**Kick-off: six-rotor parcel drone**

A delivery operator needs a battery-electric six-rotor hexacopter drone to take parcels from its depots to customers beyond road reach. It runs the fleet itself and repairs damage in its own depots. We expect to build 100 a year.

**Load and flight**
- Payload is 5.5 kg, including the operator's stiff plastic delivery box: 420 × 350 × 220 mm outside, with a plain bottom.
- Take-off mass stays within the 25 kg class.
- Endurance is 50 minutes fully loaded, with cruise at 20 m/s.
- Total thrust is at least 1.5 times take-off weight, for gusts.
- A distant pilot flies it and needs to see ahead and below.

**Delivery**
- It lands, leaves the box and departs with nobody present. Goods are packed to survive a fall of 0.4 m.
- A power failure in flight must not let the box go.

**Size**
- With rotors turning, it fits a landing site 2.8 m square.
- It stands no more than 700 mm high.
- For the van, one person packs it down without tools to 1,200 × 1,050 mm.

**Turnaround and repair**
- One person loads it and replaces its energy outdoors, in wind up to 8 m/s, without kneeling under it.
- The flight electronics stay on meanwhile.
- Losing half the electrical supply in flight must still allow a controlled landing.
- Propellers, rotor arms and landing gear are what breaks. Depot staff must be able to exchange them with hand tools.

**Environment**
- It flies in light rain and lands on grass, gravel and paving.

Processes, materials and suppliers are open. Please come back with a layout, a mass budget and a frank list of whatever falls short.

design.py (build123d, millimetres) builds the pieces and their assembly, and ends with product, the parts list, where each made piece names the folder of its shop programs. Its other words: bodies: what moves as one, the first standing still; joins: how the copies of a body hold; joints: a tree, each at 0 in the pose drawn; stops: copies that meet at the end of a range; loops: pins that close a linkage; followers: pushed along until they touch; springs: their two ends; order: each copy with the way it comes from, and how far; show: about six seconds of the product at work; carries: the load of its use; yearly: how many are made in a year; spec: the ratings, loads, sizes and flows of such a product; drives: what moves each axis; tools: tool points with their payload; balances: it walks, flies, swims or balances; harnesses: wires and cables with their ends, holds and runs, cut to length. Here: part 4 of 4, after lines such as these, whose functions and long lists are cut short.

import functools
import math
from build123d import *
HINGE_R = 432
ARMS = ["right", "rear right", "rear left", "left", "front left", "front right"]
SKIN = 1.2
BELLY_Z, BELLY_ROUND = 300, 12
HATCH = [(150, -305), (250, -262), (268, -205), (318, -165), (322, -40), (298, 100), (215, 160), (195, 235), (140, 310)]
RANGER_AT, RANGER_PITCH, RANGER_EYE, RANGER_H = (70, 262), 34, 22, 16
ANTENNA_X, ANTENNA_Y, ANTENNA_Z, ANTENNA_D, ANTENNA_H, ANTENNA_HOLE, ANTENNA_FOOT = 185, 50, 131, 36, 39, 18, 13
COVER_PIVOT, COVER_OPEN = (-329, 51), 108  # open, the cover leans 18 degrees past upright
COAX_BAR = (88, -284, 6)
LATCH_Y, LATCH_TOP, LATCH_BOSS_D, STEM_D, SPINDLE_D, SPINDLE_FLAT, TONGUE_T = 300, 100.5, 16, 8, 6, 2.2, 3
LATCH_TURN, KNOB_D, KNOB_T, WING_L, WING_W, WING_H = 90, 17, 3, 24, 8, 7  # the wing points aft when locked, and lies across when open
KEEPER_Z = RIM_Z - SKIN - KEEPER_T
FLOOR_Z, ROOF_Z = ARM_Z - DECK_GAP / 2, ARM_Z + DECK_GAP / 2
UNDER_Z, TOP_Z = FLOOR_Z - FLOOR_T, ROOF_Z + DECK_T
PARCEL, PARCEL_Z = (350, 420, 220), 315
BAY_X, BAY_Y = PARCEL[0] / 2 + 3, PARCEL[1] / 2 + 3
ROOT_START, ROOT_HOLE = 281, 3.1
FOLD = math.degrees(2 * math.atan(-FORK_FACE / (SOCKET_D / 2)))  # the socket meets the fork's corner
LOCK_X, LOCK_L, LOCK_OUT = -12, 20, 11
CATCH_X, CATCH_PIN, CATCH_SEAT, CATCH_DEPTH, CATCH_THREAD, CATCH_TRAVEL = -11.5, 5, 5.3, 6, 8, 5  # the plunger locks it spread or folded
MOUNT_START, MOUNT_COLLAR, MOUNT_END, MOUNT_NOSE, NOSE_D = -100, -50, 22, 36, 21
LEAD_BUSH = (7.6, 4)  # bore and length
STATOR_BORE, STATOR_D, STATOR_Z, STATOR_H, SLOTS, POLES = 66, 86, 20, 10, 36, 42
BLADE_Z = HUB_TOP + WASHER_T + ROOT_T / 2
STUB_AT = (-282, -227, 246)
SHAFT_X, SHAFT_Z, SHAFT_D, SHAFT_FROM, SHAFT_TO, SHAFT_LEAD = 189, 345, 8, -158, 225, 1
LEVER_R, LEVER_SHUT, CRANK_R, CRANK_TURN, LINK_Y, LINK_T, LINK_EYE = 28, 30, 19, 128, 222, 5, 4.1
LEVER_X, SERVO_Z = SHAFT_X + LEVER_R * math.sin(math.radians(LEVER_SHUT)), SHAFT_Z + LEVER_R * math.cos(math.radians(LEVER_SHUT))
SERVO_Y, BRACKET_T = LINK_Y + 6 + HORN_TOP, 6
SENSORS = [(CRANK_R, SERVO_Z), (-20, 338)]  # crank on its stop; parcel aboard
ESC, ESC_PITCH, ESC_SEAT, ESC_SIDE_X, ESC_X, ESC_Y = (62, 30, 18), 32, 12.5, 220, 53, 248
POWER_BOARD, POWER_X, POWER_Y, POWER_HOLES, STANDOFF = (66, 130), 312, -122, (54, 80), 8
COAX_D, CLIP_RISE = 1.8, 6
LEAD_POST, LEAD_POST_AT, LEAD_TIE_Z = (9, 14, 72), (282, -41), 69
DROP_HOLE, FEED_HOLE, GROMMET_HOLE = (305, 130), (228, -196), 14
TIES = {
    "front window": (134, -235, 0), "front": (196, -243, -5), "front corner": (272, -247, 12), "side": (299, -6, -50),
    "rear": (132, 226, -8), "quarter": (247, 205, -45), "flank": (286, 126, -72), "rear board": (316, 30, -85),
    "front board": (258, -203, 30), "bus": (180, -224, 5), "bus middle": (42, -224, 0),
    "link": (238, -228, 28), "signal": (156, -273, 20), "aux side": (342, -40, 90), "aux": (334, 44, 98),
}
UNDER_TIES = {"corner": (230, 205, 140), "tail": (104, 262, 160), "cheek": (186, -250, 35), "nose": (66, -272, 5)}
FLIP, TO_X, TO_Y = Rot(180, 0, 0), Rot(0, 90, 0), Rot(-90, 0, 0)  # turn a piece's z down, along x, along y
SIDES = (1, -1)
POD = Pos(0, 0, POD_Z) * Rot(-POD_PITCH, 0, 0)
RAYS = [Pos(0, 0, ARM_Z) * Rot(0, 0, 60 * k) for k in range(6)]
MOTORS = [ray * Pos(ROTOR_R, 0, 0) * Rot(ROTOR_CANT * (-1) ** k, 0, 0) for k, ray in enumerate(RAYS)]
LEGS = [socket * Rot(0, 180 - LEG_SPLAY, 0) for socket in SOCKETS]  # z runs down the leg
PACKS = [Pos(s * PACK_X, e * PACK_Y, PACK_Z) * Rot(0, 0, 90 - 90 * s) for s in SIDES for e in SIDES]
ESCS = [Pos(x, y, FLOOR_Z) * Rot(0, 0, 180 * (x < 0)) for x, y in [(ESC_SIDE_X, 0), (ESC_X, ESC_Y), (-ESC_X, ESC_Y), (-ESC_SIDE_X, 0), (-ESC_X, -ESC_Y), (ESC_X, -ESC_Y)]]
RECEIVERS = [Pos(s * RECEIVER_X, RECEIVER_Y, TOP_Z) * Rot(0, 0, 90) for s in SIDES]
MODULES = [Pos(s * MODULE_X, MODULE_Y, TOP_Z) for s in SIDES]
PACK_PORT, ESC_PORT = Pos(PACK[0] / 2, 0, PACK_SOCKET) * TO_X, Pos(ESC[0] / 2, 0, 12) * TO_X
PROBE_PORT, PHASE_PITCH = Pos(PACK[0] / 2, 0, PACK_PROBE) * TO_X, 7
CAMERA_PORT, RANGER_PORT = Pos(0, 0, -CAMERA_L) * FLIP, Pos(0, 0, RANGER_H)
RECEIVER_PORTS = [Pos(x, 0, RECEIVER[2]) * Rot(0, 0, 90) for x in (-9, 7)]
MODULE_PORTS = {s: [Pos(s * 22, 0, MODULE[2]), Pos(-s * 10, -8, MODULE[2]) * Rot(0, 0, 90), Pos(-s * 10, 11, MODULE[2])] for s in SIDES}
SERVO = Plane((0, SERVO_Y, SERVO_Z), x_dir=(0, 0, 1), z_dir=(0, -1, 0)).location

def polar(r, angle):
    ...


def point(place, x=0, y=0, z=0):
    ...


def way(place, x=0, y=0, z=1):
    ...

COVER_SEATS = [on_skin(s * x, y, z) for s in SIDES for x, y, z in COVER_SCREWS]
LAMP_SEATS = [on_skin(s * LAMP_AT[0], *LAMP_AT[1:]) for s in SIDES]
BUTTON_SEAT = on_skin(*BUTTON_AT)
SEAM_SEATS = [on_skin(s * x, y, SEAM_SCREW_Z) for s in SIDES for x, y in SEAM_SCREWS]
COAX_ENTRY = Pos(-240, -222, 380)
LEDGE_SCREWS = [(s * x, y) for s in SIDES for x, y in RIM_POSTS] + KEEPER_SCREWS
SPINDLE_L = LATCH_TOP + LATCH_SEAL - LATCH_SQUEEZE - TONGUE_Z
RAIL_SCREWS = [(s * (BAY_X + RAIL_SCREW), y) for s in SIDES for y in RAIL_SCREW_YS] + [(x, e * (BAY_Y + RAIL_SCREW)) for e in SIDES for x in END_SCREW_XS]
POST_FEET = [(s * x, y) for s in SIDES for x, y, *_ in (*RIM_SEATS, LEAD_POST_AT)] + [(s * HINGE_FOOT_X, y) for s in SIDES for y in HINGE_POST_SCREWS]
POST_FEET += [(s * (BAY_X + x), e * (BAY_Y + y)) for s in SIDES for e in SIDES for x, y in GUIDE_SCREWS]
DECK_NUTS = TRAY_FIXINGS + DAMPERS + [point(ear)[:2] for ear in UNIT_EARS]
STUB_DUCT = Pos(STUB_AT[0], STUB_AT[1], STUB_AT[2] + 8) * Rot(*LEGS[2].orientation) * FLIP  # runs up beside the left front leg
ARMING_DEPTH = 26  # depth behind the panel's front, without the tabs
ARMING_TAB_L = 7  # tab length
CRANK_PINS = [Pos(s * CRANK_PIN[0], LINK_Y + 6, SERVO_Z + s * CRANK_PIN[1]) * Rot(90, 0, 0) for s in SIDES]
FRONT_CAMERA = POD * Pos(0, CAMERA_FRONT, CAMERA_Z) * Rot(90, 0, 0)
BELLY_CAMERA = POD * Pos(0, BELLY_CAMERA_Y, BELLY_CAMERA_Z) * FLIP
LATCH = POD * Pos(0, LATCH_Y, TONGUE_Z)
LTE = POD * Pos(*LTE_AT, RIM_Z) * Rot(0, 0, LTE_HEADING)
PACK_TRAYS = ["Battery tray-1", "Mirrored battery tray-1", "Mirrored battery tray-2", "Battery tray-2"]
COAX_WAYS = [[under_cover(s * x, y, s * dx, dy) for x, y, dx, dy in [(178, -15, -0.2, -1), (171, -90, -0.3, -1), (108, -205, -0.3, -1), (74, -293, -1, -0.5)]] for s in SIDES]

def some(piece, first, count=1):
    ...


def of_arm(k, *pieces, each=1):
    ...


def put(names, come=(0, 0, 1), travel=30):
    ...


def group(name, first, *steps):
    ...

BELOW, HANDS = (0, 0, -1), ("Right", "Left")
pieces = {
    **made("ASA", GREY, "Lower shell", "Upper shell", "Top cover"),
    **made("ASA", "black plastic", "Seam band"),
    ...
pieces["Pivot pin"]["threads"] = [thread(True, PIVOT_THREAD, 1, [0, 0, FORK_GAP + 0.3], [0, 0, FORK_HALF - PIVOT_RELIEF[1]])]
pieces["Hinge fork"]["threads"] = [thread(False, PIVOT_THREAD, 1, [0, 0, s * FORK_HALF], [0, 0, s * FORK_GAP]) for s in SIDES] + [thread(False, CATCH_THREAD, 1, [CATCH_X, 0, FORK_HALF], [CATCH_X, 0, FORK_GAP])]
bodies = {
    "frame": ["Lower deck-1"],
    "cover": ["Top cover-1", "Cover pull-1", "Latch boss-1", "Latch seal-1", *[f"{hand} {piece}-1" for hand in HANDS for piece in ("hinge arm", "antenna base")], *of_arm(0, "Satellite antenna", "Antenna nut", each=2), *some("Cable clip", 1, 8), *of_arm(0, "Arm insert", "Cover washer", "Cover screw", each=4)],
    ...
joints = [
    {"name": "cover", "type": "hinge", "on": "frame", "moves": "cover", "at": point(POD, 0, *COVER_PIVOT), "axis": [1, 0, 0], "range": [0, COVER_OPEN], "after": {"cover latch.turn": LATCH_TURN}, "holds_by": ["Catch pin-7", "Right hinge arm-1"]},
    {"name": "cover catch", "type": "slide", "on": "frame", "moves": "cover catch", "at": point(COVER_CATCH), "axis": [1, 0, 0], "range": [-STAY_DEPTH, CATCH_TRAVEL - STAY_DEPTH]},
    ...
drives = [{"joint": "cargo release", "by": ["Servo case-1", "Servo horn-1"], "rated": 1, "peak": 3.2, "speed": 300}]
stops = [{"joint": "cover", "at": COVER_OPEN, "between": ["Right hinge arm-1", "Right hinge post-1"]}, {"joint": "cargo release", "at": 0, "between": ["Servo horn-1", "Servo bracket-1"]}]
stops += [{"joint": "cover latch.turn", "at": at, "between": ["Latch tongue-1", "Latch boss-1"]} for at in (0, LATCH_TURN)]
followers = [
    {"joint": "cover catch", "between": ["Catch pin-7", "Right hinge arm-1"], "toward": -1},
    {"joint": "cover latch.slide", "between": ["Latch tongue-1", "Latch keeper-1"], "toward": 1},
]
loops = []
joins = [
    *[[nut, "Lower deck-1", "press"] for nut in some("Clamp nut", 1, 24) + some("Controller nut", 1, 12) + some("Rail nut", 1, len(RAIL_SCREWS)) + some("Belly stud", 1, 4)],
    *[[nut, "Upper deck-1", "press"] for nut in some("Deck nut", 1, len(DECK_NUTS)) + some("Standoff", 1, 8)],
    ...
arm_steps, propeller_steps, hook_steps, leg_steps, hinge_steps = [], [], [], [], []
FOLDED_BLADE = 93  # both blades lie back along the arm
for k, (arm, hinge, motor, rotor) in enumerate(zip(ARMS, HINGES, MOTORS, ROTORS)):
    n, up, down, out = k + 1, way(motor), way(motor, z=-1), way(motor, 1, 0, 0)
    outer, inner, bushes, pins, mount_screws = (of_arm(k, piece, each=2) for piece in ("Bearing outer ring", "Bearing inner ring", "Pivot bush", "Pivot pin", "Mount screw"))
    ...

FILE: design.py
for k, (s, hand) in enumerate(zip(SIDES, HANDS)):
    n, side, down = k + 1, hand.lower(), way(LEGS[2 * k])
    hooks, blocks, tees, caps, plugs = (of_arm(k, piece, each=2) for piece in ("Cargo hook", "Shaft block", "Skid tee", "Skid cap", "Leg plug"))
    cross_pins = of_arm(k, "Spring pin", each=3)
    bodies[f"{side} hooks"], bodies[f"{side} link"] = of_arm(k, "Hook shaft", "Hook lever", "Lever pin") + hooks + cross_pins, [f"Release link-{n}"]
    joints += [
        {"name": f"{side} hooks", "type": "hinge", "on": "frame", "moves": f"{side} hooks", "at": [s * SHAFT_X, 0, SHAFT_Z], "axis": [0, -s, 0]},
        {"name": f"{side} link", "type": "hinge", "on": "crank", "moves": f"{side} link", "at": point(CRANK_PINS[k], z=3), "axis": [0, 1, 0]},
    ]
    loops.append({"between": [f"{side} link", f"{side} hooks"], "at": [s * LEVER_X, LINK_Y + 3, SERVO_Z], "axis": [0, 1, 0]})
    joins += [
        *[[pin, piece, "press"] for pin, hub in zip(cross_pins, hooks + [f"Hook lever-{n}"]) for piece in (hub, f"Hook shaft-{n}")],
        [f"Shaft bush-{n}", "Cargo rear wall-1", "press"],
        [f"Post insert-{n}", f"{hand} hinge post-1", "press"],  # the knurled inserts are set hot
        *[[insert, f"{hand} hinge arm-1", "press"] for insert in of_arm(k, "Arm insert", each=2)],
        *[[piece, f"Skid-{n}", "glue"] for piece in tees + caps],
    ]
    for end, plug, tee in zip(("Front", "Rear"), plugs, tees):
        joins += [[plug, f"{end} upper leg-{n}", "glue"], [f"{end} lower leg-{n}", f"{end} upper leg-{n}", "glue"], [f"{end} lower leg-{n}", tee, "glue"]]
    hook_steps += [
        put(blocks, (s, 0, 0)), put(of_arm(k, "Block screw", each=4), (-s, 0, 0)), put(hooks, (s, 0, 0), 50),
        put(f"Hook shaft-{n}", (0, 1, 0), 400), put(f"Hook lever-{n}", (0, 1, 0)), put(cross_pins, (s, 0, 0)),
    ]
    hinge_steps += [
        group(f"{side} hinge arm", f"{hand} hinge arm-1", *[put(f"Arm insert-{j + 1}", way(POD * COVER_SEATS[j])) for j in (2 * k, 2 * k + 1)]),
        {"put": [f"@{side} hinge arm"], "turn": {"at": point(POD, 0, *COVER_PIVOT), "axis": [1, 0, 0], "angle": 90}, "path": [[-6.5 * s, 0, 0], way(POD, 0, 16, 0), way(POD, 0, 0, 80)]},
        put(f"Cover pivot screw-{n}", (-s, 0, 0), 45),
    ]
    leg_steps += [
        group(
            f"{side} landing gear", f"Skid-{n}", *[put(piece, (0, e, 0), 90) for pair in (tees, caps) for piece, e in zip(pair, (-1, 1))],
            *[put([f"Front {part} leg-{n}", f"Rear {part} leg-{n}"], way(LEGS[2 * k], z=-1), 50) for part in ("lower", "upper")], put(plugs, way(LEGS[2 * k], z=-1)),
            *[put("Antenna holder-1", way(LEGS[2], z=-1), 220), put("Stub antenna-1", BELOW, 10)] * (s < 0),
        ),
        put(f"@{side} landing gear", down, 120),
        put(of_arm(k, "Leg screw", each=2), way(LEGS[2 * k], z=-1)),
    ]

order = [
    {"put": ["Lower deck-1"]},
    put(some("Clamp nut", 1, 24) + some("Controller nut", 1, 12), BELOW),
    put(some("Rail nut", 1, len(RAIL_SCREWS)) + some("Belly stud", 1, 4) + some("Grommet", 1, 4)),
    put(some("Speed controller", 1, 6) + some("Leg socket", 1, 4)),
    put(some("Controller screw", 1, 12)),
    put(some("Socket screw", 1, 8) + ["Cargo front wall-1", "Cargo rear wall-1", "Right cargo rail-1", "Left cargo rail-1"], BELOW),
    put(some("Rail screw", 1, len(RAIL_SCREWS)), BELOW),
    put("Latch post-1"),
    put(some("Latch post screw", 1, 2), BELOW),
    put(some("Shaft bush", 1, 2), (0, 1, 0)),
    *hook_steps,
    group(
        "release drive", "Servo bracket-1", put(some("Cargo sensor", 1, 2), (0, 1, 0)), put(some("Sensor nut", 1, 2), (0, -1, 0)), put(some("Sensor nut", 3, 2), (0, 1, 0)),
        put(["Servo case-1", "Servo horn-1"], (0, -1, 0), 40), put(some("Servo screw", 1, 4), (0, -1, 0)), put(some("Release link", 1, 2), (0, -1, 0)), put(some("Crank pin", 1, 2), (0, -1, 0)),
    ),
    put("@release drive", (0, 1, -0.2), 60),
    put(some("Bracket screw", 1, 4)),
    put(some("Lever pin", 1, 2), (0, 1, 0)),
    put(some("Cross web", 1, 2) + some("Root clamp", 1, 12)),
    put(some("Long web", 1, 4), travel=50),
    group(
        "upper deck", "Upper deck-1", put(some("Deck nut", 1, len(DECK_NUTS)) + some("Standoff", 1, 8), BELOW),
        put(some("Grommet", 5, 4) + of_arm(0, "Front rim post", "Rear rim post", "Lead post", "Parcel guide", "Mirrored parcel guide", each=2) + ["Right hinge post-1", "Left hinge post-1"]), put(some("Post screw", 1, len(POST_FEET)), BELOW),
        *[put(f"Post insert-{k + 1}", (-s, 0, 0)) for k, s in enumerate(SIDES)], put("Catch insert-1", (1, 0, 0)),
    ),
    put("@upper deck"),
    put(some("Socket screw", 9, 8) + some("Latch post screw", 3, 2) + some("Clamp bolt", 1, 12), travel=50),
    put(some("Belly post", 1, 4), BELOW),
    put(some("Power board", 1, 2), travel=90),
    put(some("Damper", 1, 4), travel=160),
    put(some("Satellite receiver", 1, 2) + ["Video computer-1", "Radio-1"], travel=45),
    group("autopilot", "Flight controller-1", put("Sensor cap-1"), put(some("Cap screw", 1, 4), BELOW)),
    put("@autopilot"),
    put(some("Board screw", 1, 8) + some("Unit screw", 1, 8) + some("Damper screw", 1, 4)),
    group(
        "belly", "Lower shell-1", put("Seam band-1", way(POD)), put("Seam tape-1", way(POD)), put("Belly camera pod-1", way(BELLY_CAMERA)), put("Camera-2", way(BELLY_CAMERA), 40),
        *[put(f"Side lamp-{k + 1}", way(POD * seat)) for k, seat in enumerate(LAMP_SEATS)],
        put(["Arming switch-1", "Arming button-1"], way(POD * BUTTON_SEAT)), put("Arming switch nut-1", way(POD * BUTTON_SEAT, z=-1)), put("Rangefinder-1"), put(some("Rangefinder screw", 1, 2), BELOW),
    ),
    put("@belly", way(Rot(-3, 0, 0), z=-1), 260),
    *[put(some(piece, 1, 4), BELOW) for piece in ("Belly washer", "Belly screw")],
    *leg_steps,
    *arm_steps,
    put(some("Clocking screw", 1, 6) + some("Clamp bolt", 13, 12), travel=50),
    put(PACK_TRAYS, travel=130),
    put(some("Tray screw", 1, 8)),
    *[put(f"Well nut-{n}", way(POD * seat)) for n, seat in enumerate(SEAM_SEATS, 1)],
    put("Latch keeper-1", way(POD)),
    put("Upper shell-1", way(POD), 120),
    put(some("Rim washer", 1, len(LEDGE_SCREWS)) + ["Cover gasket-1", "LTE antenna-1"], way(POD)),
    put(some("Rim screw", 1, len(LEDGE_SCREWS)), way(POD)),
    *[put(f"Seam screw-{n}", way(POD * seat)) for n, seat in enumerate(SEAM_SEATS, 1)],
    *hinge_steps,
    put(["Catch body-7", "Catch pin-7"], (1, 0, 0), 12),
    group("brow", "Front panel-1", put("Brow tape-1", way(POD))),
    put("@brow", way(POD, 0, -1, 0.5)),
    put(some("Battery", 1, 4) + ["Parcel box-1"], travel=290),
    group(
        "cover", "Top cover-1", put(["Right antenna base-1", "Left antenna base-1"], way(POD)), put(some("Satellite antenna", 1, 2), way(POD)), put("Cover pull-1", (1, 0, 1)),
        put(["Latch boss-1", *some("Antenna nut", 1, 2), *some("Cable clip", 1, 8)], way(POD, z=-1)), put("Latch seal-1", way(POD)), put("Latch spindle-1", way(POD), 60), *[put(f"{piece}-1", way(POD, z=-1)) for piece in ("Latch tongue", "Tongue washer", "Tongue screw")],
    ),
    {"put": ["@cover"], "turn": {"at": point(POD, 0, HATCH[-1][1], KEEPER_Z), "axis": [1, 0, 0], "angle": -1.5}, "path": [way(POD, 0, -15, 0), way(POD, 0, 0, 90)]},
    *[put(f"{piece}-{k + 1}", way(POD * seat)) for k, seat in enumerate(COVER_SEATS) for piece in ("Cover washer", "Cover screw")],
    {"put": ["Nose fairing-1"], "path": [way(POD, 0, -10, 4), way(POD, 0, -30, 6.7), way(POD, 0, -80, 16)]},
    put("Camera pod-1", way(FRONT_CAMERA), 50),
    put("Camera-1", way(FRONT_CAMERA), 40),
    *propeller_steps,
]

# ================================================================ wiring
# 44.4 V bus, 51 A in loaded hover, 124 A for seconds at full thrust: two strings of two 6S packs, each by XT90 and AWG8 to its power board (ideal diode, bridged in flight for braking; shunt).
# Either string alone carries the hover, half of it through the bus tie (AWG10, 60 A fuse at each end). Each pack's voltage and thermistor are read on its power board.
# 5 V, 5 A from each power board. Both feed the flight controller through diodes; the right one also computer, cameras and rangefinder, the left one radio and cargo sensors. The servo has 7.4 V, 5 A of its own.
# Each motor: speed controller (60 A, sensorless, limited to 32 A) by bullet plugs and three AWG14 through the arm; the controller by XT60 from a 40 A fuse, and its signal by the link and a twisted pair.
# Arming switch (blocks all six rotor signals on the ground; bridged in flight) and rangefinder: right tail harness. Release servo, crank and parcel sensors: left tail harness.
# Closing the switch only permits a start, which the distant pilot commands; buzzer and side lamps warn of it.


def above(x, y, height):
    return [x, y, TOP_Z + height]


def tie(name, side, bundle):
    """A cable tie through its two slots, on the upper deck or under the lower one."""
    x, y, heading = {**TIES, **UNDER_TIES}[name]
    deck, z = ("Upper deck-1", TOP_Z + bundle / 2 + 0.3) if name in TIES else ("Lower deck-1", UNDER_Z - bundle / 2 - 0.3)
    return {"tie": deck, "at": [side * x, y, z], "along": [side * polar(1, heading)[0], polar(1, heading)[1], 0]}


def ties(side, bundle, *names):
    return {name: tie(name, side, bundle) for name in names}


def port(copy, by, place, **more):
    """A socket or lead at a place whose z points out of it and whose y runs along its pins."""
    return {"on": copy, "by": by, "at": point(place), "out": way(place), "row": way(place, 0, 1, 0), **more}


def pin_to_pin(first, second, nets, size, amps, start=1):
    """Supply red, ground black, signals white."""
    colour = lambda net: "red" if net.startswith(("+5V", "SERVO")) else "black" if net in ("GND", "LIGHT") else "white"
    return [[net, f"{first}.{start + k}", f"{second}.{k + 1}", f"{size} {colour(net)}", 0.01 if colour(net) == "white" else amps] for k, net in enumerate(nets)]


def harness(name, after, lengths, ends, holds, runs, **conductors):
    """Each None in the runs takes the next of the cut lengths."""
    lengths = iter(lengths)
    cut = lambda via: [next(lengths) if item is None else item for item in via]
    runs = [{**run, "via": cut(run["via"])} if isinstance(run, dict) else cut(run) for run in runs]
    harnesses.append({"name": name, "after": after, "ends": ends, "holds": holds, "runs": runs, **conductors})


LINK_NETS = "PWM1 PWM2 PWM3 SDA SCL TX RX AUX1 AUX2 AUX3 FLY LAMP".split()
BOARDS_FIXED = "Board screw-1"
harnesses = []

for k, (arm, ray, motor, esc) in enumerate(zip(ARMS, RAYS, MOTORS, ESCS)):
    n, s = k + 1, 1 if esc.position.X > 0 else -1
    harness(
        f"{arm} motor", f"@{arm} arm", (70, 528 if k % 3 else 488),
        {"motor": port(f"Stator-{n}", "lead", motor * Pos(4 - STATOR_D / 2, 0, STATOR_Z - 2.3) * FLIP, pitch=3.8), "esc": port(f"Speed controller-{n}", "bullet", esc * ESC_PORT, pitch=PHASE_PITCH)},
        {"seal": {"by": f"Lead bush-{n}", "at": point(motor, MOUNT_START + LEAD_BUSH[1] / 2), "along": way(motor, -1, 0, 0)}},
        [["motor", None, "seal", None, point(ray, 600, 0, -8), point(ray, HINGE_R), point(ray, ROOT_START + 4, 0, -3), "esc"]],
        wires=[[phase, f"motor.{j}", f"esc.{j}", "AWG14 silicone black", 20] for j, phase in enumerate("UVW", 1)],
    )
    lane = ("side",) if k % 3 == 0 else ("rear", "quarter", "flank", "rear board") if k < 3 else ("front window", "front", "front corner")
    outlet = 3 if k > 3 else 1 if (k % 3 == 0) == (s > 0) else 2
    board = f"Power board-{1 if s > 0 else 2}"
    harness(
        f"{arm} feed", BOARDS_FIXED, (115, 39, 80) if k % 3 == 0 else (115, 122, 90, 103, 75, 120) if k < 3 else (112, 64, 78, 67, 105),
        {"esc": port(f"Speed controller-{n}", "lead", esc * Pos(-8, 0, ESC[2]), pitch=4), "power": {"board": board, "ref": f"J{3 + outlet}", "keyed": "by length"}, "signal": {"board": board, "ref": f"J{6 + outlet}", "keyed": "by length"}},
        ties(s, 6.6, *lane),
        [["esc", None, point(esc, 25, 0, 53), lane[0], *(item for name in lane[1:] for item in (None, *[above(s * (BAY_X + 12), BAY_Y + 12, 4)] * (name == "quarter"), name)), None, "power"], {"via": [lane[-1], None, "signal"], "cover": "twisted"}],
        wires=[
            ["GND", "power.1", "esc.2", "AWG14 silicone black", 16], [f"FEED{outlet}", "power.2", "esc.3", "AWG14 silicone red", 16],
            [f"PWM{outlet}", "signal.1", "esc.4", "AWG26 PTFE white", 0.01], ["GND", "signal.2", "esc.1", "AWG26 PTFE black", 0.01],
        ],
    )

for k, (s, hand) in enumerate(zip(SIDES, HANDS)):
    n, side, prefix, receiver, module = k + 1, hand.lower(), hand[0] + "_", RECEIVERS[k], MODULES[k]
    socket = lambda ref, **more: {"board": f"Power board-{n}", "ref": ref, **more}
    for j, (end, plus, minus) in enumerate((("rear", "STRING", "MID"), ("front", "MID", "GND"))):
        pack = 2 * k + j
        harness(
            f"{side} {end} pack", BOARDS_FIXED, (80,) if j else (114 if s > 0 else 120, 147),
            {"board": socket(f"J{j + 1}"), "pack": port(f"Battery-{pack + 1}", "XT90", PACKS[pack] * PACK_PORT, after=f"Battery-{pack + 1}", keyed="by length")},
            {} if j else {"post": {"tie": f"Lead post-{n}", "at": above(s * (LEAD_POST_AT[0] + 10), LEAD_POST_AT[1], LEAD_TIE_Z), "along": [0, 1, 0]}},
            [["board", None, *([] if j else ["post", None, above(s * 316, 40, 58)]), "pack"]],
            wires=[[plus, "board.1", "pack.2", "AWG8 silicone red", 51], [minus, "board.2", "pack.1", "AWG8 silicone black", 51]],
        )
        harness(
            f"{side} {end} thermistor", BOARDS_FIXED, (70 if s > 0 else 55,) if j else (60 if s > 0 else 70, 135),
            {"board": socket(f"J{j + 14}", keyed="by length"), "pack": port(f"Battery-{pack + 1}", "JST GH 2", PACKS[pack] * PROBE_PORT, after=f"Battery-{pack + 1}", keyed="by length")},
            {} if j else {"post": {"tie": f"Lead post-{n}", "at": above(s * (LEAD_POST_AT[0] + 6), LEAD_POST_AT[1], LEAD_TIE_Z / 2 + 4), "along": [0, 1, 0]}},
            [{"via": ["board", None, *([] if j else ["post", None]), "pack"], "cover": "twisted"}],
            wires=pin_to_pin("board", "pack", [f"{end.upper()}_HEAT", "GND"], "AWG26 PTFE", 0.01),
        )
    harness(
        f"{side} link", BOARDS_FIXED, (90 if s > 0 else 130, 100, 140),
        {"power": socket("J10"), "pilot": {"board": "Flight controller-1", "ref": f"J{n}", "keyed": "by side"}}, ties(s, 4.8, "link", "signal"),
        [{"via": ["power", None, above(s * 270, -206, 20), "link", None, above(s * 212, -243, 12), "signal", None, above(s * 75, -278, 32), "pilot"], "cover": "braid"}],
        wires=pin_to_pin("power", "pilot", [f"+5V>{prefix}5V", *(f"{net}>{prefix}{net}" for net in LINK_NETS), "GND"], "AWG28 PTFE", 0.5),
    )
    harness(
        f"{side} module", BOARDS_FIXED, (105 if s > 0 else 148,),
        {"power": socket("J11"), "module": port("Video computer-1" if s > 0 else "Radio-1", "JST GH 6", module * MODULE_PORTS[s][0])}, {},
        [{"via": ["power", None, above(s * POWER_X - 24, -125, 36), "module"], "cover": "twisted"}],
        wires=pin_to_pin("power", "module", "+5V +5V TX RX GND GND".split(), "AWG26 PTFE", 0.5),
    )
    harness(
        f"{side} receiver", BOARDS_FIXED, (85,),
        {"pilot": {"board": "Flight controller-1", "ref": f"J{n + 2}", "keyed": "by side"}, "receiver": port(f"Satellite receiver-{n}", "JST GH 4", receiver * RECEIVER_PORTS[0])}, {},
        [["pilot", None, "receiver"]],
        wires=pin_to_pin("pilot", "receiver", ["+5V", f"{prefix}GNSS_TX", f"{prefix}GNSS_RX", "GND"], "AWG28 PTFE", 0.15),
    )
    clips = {f"clip {j}": {"by": f"Cable clip-{4 * k + j}", "at": point(place, z=-CLIP_RISE), "along": way(place, 1, 0, 0)} for j, place in enumerate(COAX_WAYS[k], 1)}
    harness(
        f"{side} satellite coax", "@cover", (70, 82, 143, 100, 200, 49),
        {"antenna": port(f"Satellite antenna-{n}", "lead", POD * Pos(s * ANTENNA_X, ANTENNA_Y, ANTENNA_Z - 17) * FLIP), "receiver": port(f"Satellite receiver-{n}", "SMA", receiver * RECEIVER_PORTS[1])},
        {**clips, "post": {"tie": f"{hand} hinge post-1", "at": point(POD, s * COAX_BAR[0], COAX_BAR[1] + COAX_D / 2 + 0.3, COAX_BAR[2]), "along": way(POD, z=-1)}},
        [["antenna", *(item for name in clips for item in (None, name)), None, point(POD, s * 24, -280, 72), point(POD, s * 62, -258, 62), "post", None, "receiver"]],
        cables=[{"kind": "coax RG178", "d": COAX_D, "from": "antenna", "to": "receiver"}],
    )
    harness(
        f"{side} lamp", "@belly", (85,),
        {"power": socket("J13", keyed="by colour"), "lamp": port(f"Side lamp-{n}", "lead", POD * LAMP_SEATS[k] * Pos(0, 0, -10) * FLIP, pitch=1.5)}, {},
        [{"via": ["power", None, "lamp"], "cover": "twisted"}],
        wires=pin_to_pin("power", "lamp", ["+5V_TAIL", "LIGHT"], "AWG26 PTFE", 0.1),
    )
    if s > 0:
        units = {
            "ranger": port("Rangefinder-1", "JST GH 3", Pos(*RANGER_AT, BELLY_Z + SKIN) * RANGER_PORT),
            "switch": port("Arming switch-1", "spade 2.8", POD * BUTTON_SEAT * Pos(0, 0, -ARMING_DEPTH - ARMING_TAB_L) * FLIP * Rot(0, 0, 90), pitch=8),
        }
        wires = pin_to_pin("power", "ranger", ["+5V_TAIL", "AUX2", "GND"], "AWG26 PTFE", 0.1, 4) + pin_to_pin("power", "switch", ["AUX3", "GND"], "AWG26 PTFE", 0.01, 8)
    else:
        units = {"servo": port("Servo case-1", "lead", SERVO * Pos(4, 0, -26.7) * FLIP, pitch=1.8)}
        units |= {name: port(f"Cargo sensor-{j + 1}", "lead", Pos(x, SERVO_Y + 20, z) * TO_Y, pitch=1.2) for j, (name, (x, z)) in enumerate(zip(("crank", "parcel"), SENSORS))}
        wires = [wire for j, name in enumerate(units) for wire in pin_to_pin("power", name, ["+5V_TAIL" if j else "SERVO", f"AUX{j + 1}", "GND"], "AWG26 PTFE" if j else "AWG22 silicone", 0.02 if j else 3, 3 * j + 1)]
    drop = [s * DROP_HOLE[0], DROP_HOLE[1]]
    harness(
        f"{side} tail", BOARDS_FIXED, (125, 86, 272, 141, 140, 110) if s > 0 else (148, 86, 272, 141, 128, 148, 133),
        {"power": socket("J12", fitted_in_place=True), **units}, ties(s, 5.4 if s < 0 else 3.6, "aux side", "aux", "corner", "tail"),
        [
            {"via": ["power", None, above(s * 342, -110, 30), "aux side", None, "aux", None, above(s * 314, 112, 20), [*drop, ROOF_Z], [*drop, UNDER_Z], [s * 288, 146, UNDER_Z - 20], "corner", None, "tail"], "cover": "braid"},
            *(["tail", None, name] for name in units),
        ],
        wires=wires,
    )

BUS_LANE = [(name, s) for s in SIDES for name in ("front board", "bus", "bus middle")[::s]]
harness(
    "bus tie", BOARDS_FIXED, (92, 82, 139, 85, 139, 82, 92),
    {"right": {"board": "Power board-1", "ref": "J3"}, "left": {"board": "Power board-2", "ref": "J3"}},
    {f"tie {j}": tie(name, s, 9.4) for j, (name, s) in enumerate(BUS_LANE, 1)},
    [["right", *(item for j in range(len(BUS_LANE)) for item in (None, f"tie {j + 1}")), None, "left"]],
    wires=[["TIE", "right.1", "left.1", "AWG10 silicone red", 28], ["GND", "right.2", "left.2", "AWG10 silicone black", 28]],
)
harness(
    "cameras", BOARDS_FIXED, (220, 125, 135, 116),
    {
        **{name: port(f"Camera-{j + 1}", "JST GH 4", seat * CAMERA_PORT, keyed="by label") for j, (name, seat) in enumerate((("front", FRONT_CAMERA), ("belly", BELLY_CAMERA)))},
        "computer": port("Video computer-1", "JST GH 8", MODULES[0] * MODULE_PORTS[1][1], fitted_in_place=True),
    },
    ties(1, 4.6, "cheek", "nose"),
    [["computer", None, above(FEED_HOLE[0] - 5, FEED_HOLE[1] + 16, 45), [*FEED_HOLE, ROOF_Z], [*FEED_HOLE, UNDER_Z], [FEED_HOLE[0] - 14, FEED_HOLE[1] - 22, UNDER_Z - 22], "cheek", None, "nose", None, "front"], ["nose", None, "belly"]],
    cables=[
        {"kind": "4x0.08 screened USB cable", "d": 2.6, "from": "computer", "to": name, "cores": [[net, str(4 * j + pin), str(pin), colour, 0.1] for pin, (net, colour) in enumerate((("VBUS", "red"), (f"{name} D-", "white"), (f"{name} D+", "green"), ("GND", "black")), 1)]}
        for j, name in enumerate(("front", "belly"))
    ],
)
harness(
    "radio coax", "@left landing gear", (320,),
    {"antenna": port("Stub antenna-1", "lead", Pos(*STUB_AT) * Pos(0, 0, 7)), "radio": port("Radio-1", "SMA", MODULES[1] * MODULE_PORTS[-1][1])}, {},
    [["antenna", None, point(STUB_DUCT, z=50), point(COAX_ENTRY, z=-35), *([-FEED_HOLE[0], FEED_HOLE[1], z] for z in (UNDER_Z, ROOF_Z)), above(5 - FEED_HOLE[0], FEED_HOLE[1] + 18, 55), "radio"]],
    cables=[{"kind": "coax RG178", "d": COAX_D, "from": "antenna", "to": "radio"}],
)
harness(
    "LTE coax", "LTE antenna-1", (150,),
    {"antenna": port("LTE antenna-1", "lead", LTE * Pos(0, 3, 2) * TO_Y), "computer": port("Video computer-1", "SMA", MODULES[0] * MODULE_PORTS[1][2])}, {},
    [["antenna", None, point(LTE, 0, 50, 3), "computer"]],
    cables=[{"kind": "coax RG178", "d": COAX_D, "from": "antenna", "to": "computer"}],
)

SPIN = lambda turns: {f"{arm} rotor": 360 * turns * (-1) ** k for k, arm in enumerate(ARMS)}
ALL = lambda joint, value: {f"{arm} {joint}": value for arm in ARMS}

product = {
    "name": "Delivery hexacopter",
    "yearly": 100,
    "pieces": pieces,
    "bodies": bodies,
    "joins": joins,
    "joints": joints,
    "stops": stops,
    "followers": followers,
    "springs": [{"copy": "Latch seal-1", "from": ["cover", point(POD, 0, LATCH_Y, LATCH_TOP)], "to": ["latch", point(LATCH, z=SPINDLE_L)]}],
    "loops": loops,
    "drives": drives,
    "tools": [{"on": "Lower deck-1", "at": [0, 0, PARCEL_Z + PARCEL[2] / 2], "payload_kg": 5.5}],
    "carries": [{"on": some("Cargo hook", 1, 4), "newtons": 54}],
    "balances": True,
    "harnesses": harnesses,
    "order": order,
    "show": [
        {"move": SPIN(4), "seconds": 2.5, "steady": True},
        {"move": {"cargo release": CRANK_TURN}, "seconds": 0.6},
        {"move": {"parcel drop": PARCEL_Z}, "seconds": 0.7},
        {"move": {"cargo release": 0, "cover latch.turn": LATCH_TURN, **ALL("lock", 360 * LOCK_OUT), **ALL("catch", CATCH_TRAVEL), **{f"{arm} blade {j + 1}": s * FOLDED_BLADE for arm in ARMS for j, s in enumerate(SIDES)}}, "seconds": 1},
        {"move": {"cover": COVER_OPEN, **ALL("fold", FOLD)}, "seconds": 1.8},
        {"move": ALL("catch", 0), "seconds": 0.2},
    ],
    "spec": {"grams": 19400, "size": [None, None, 624], "volts": 44.4, "watts": 2100, "run_hours": 0.83, "loads": [{"on": "Propeller hub-1", "newtons": 73, "way": way(MOTORS[0]), "at": point(MOTORS[0], z=BLADE_Z)}]},
}
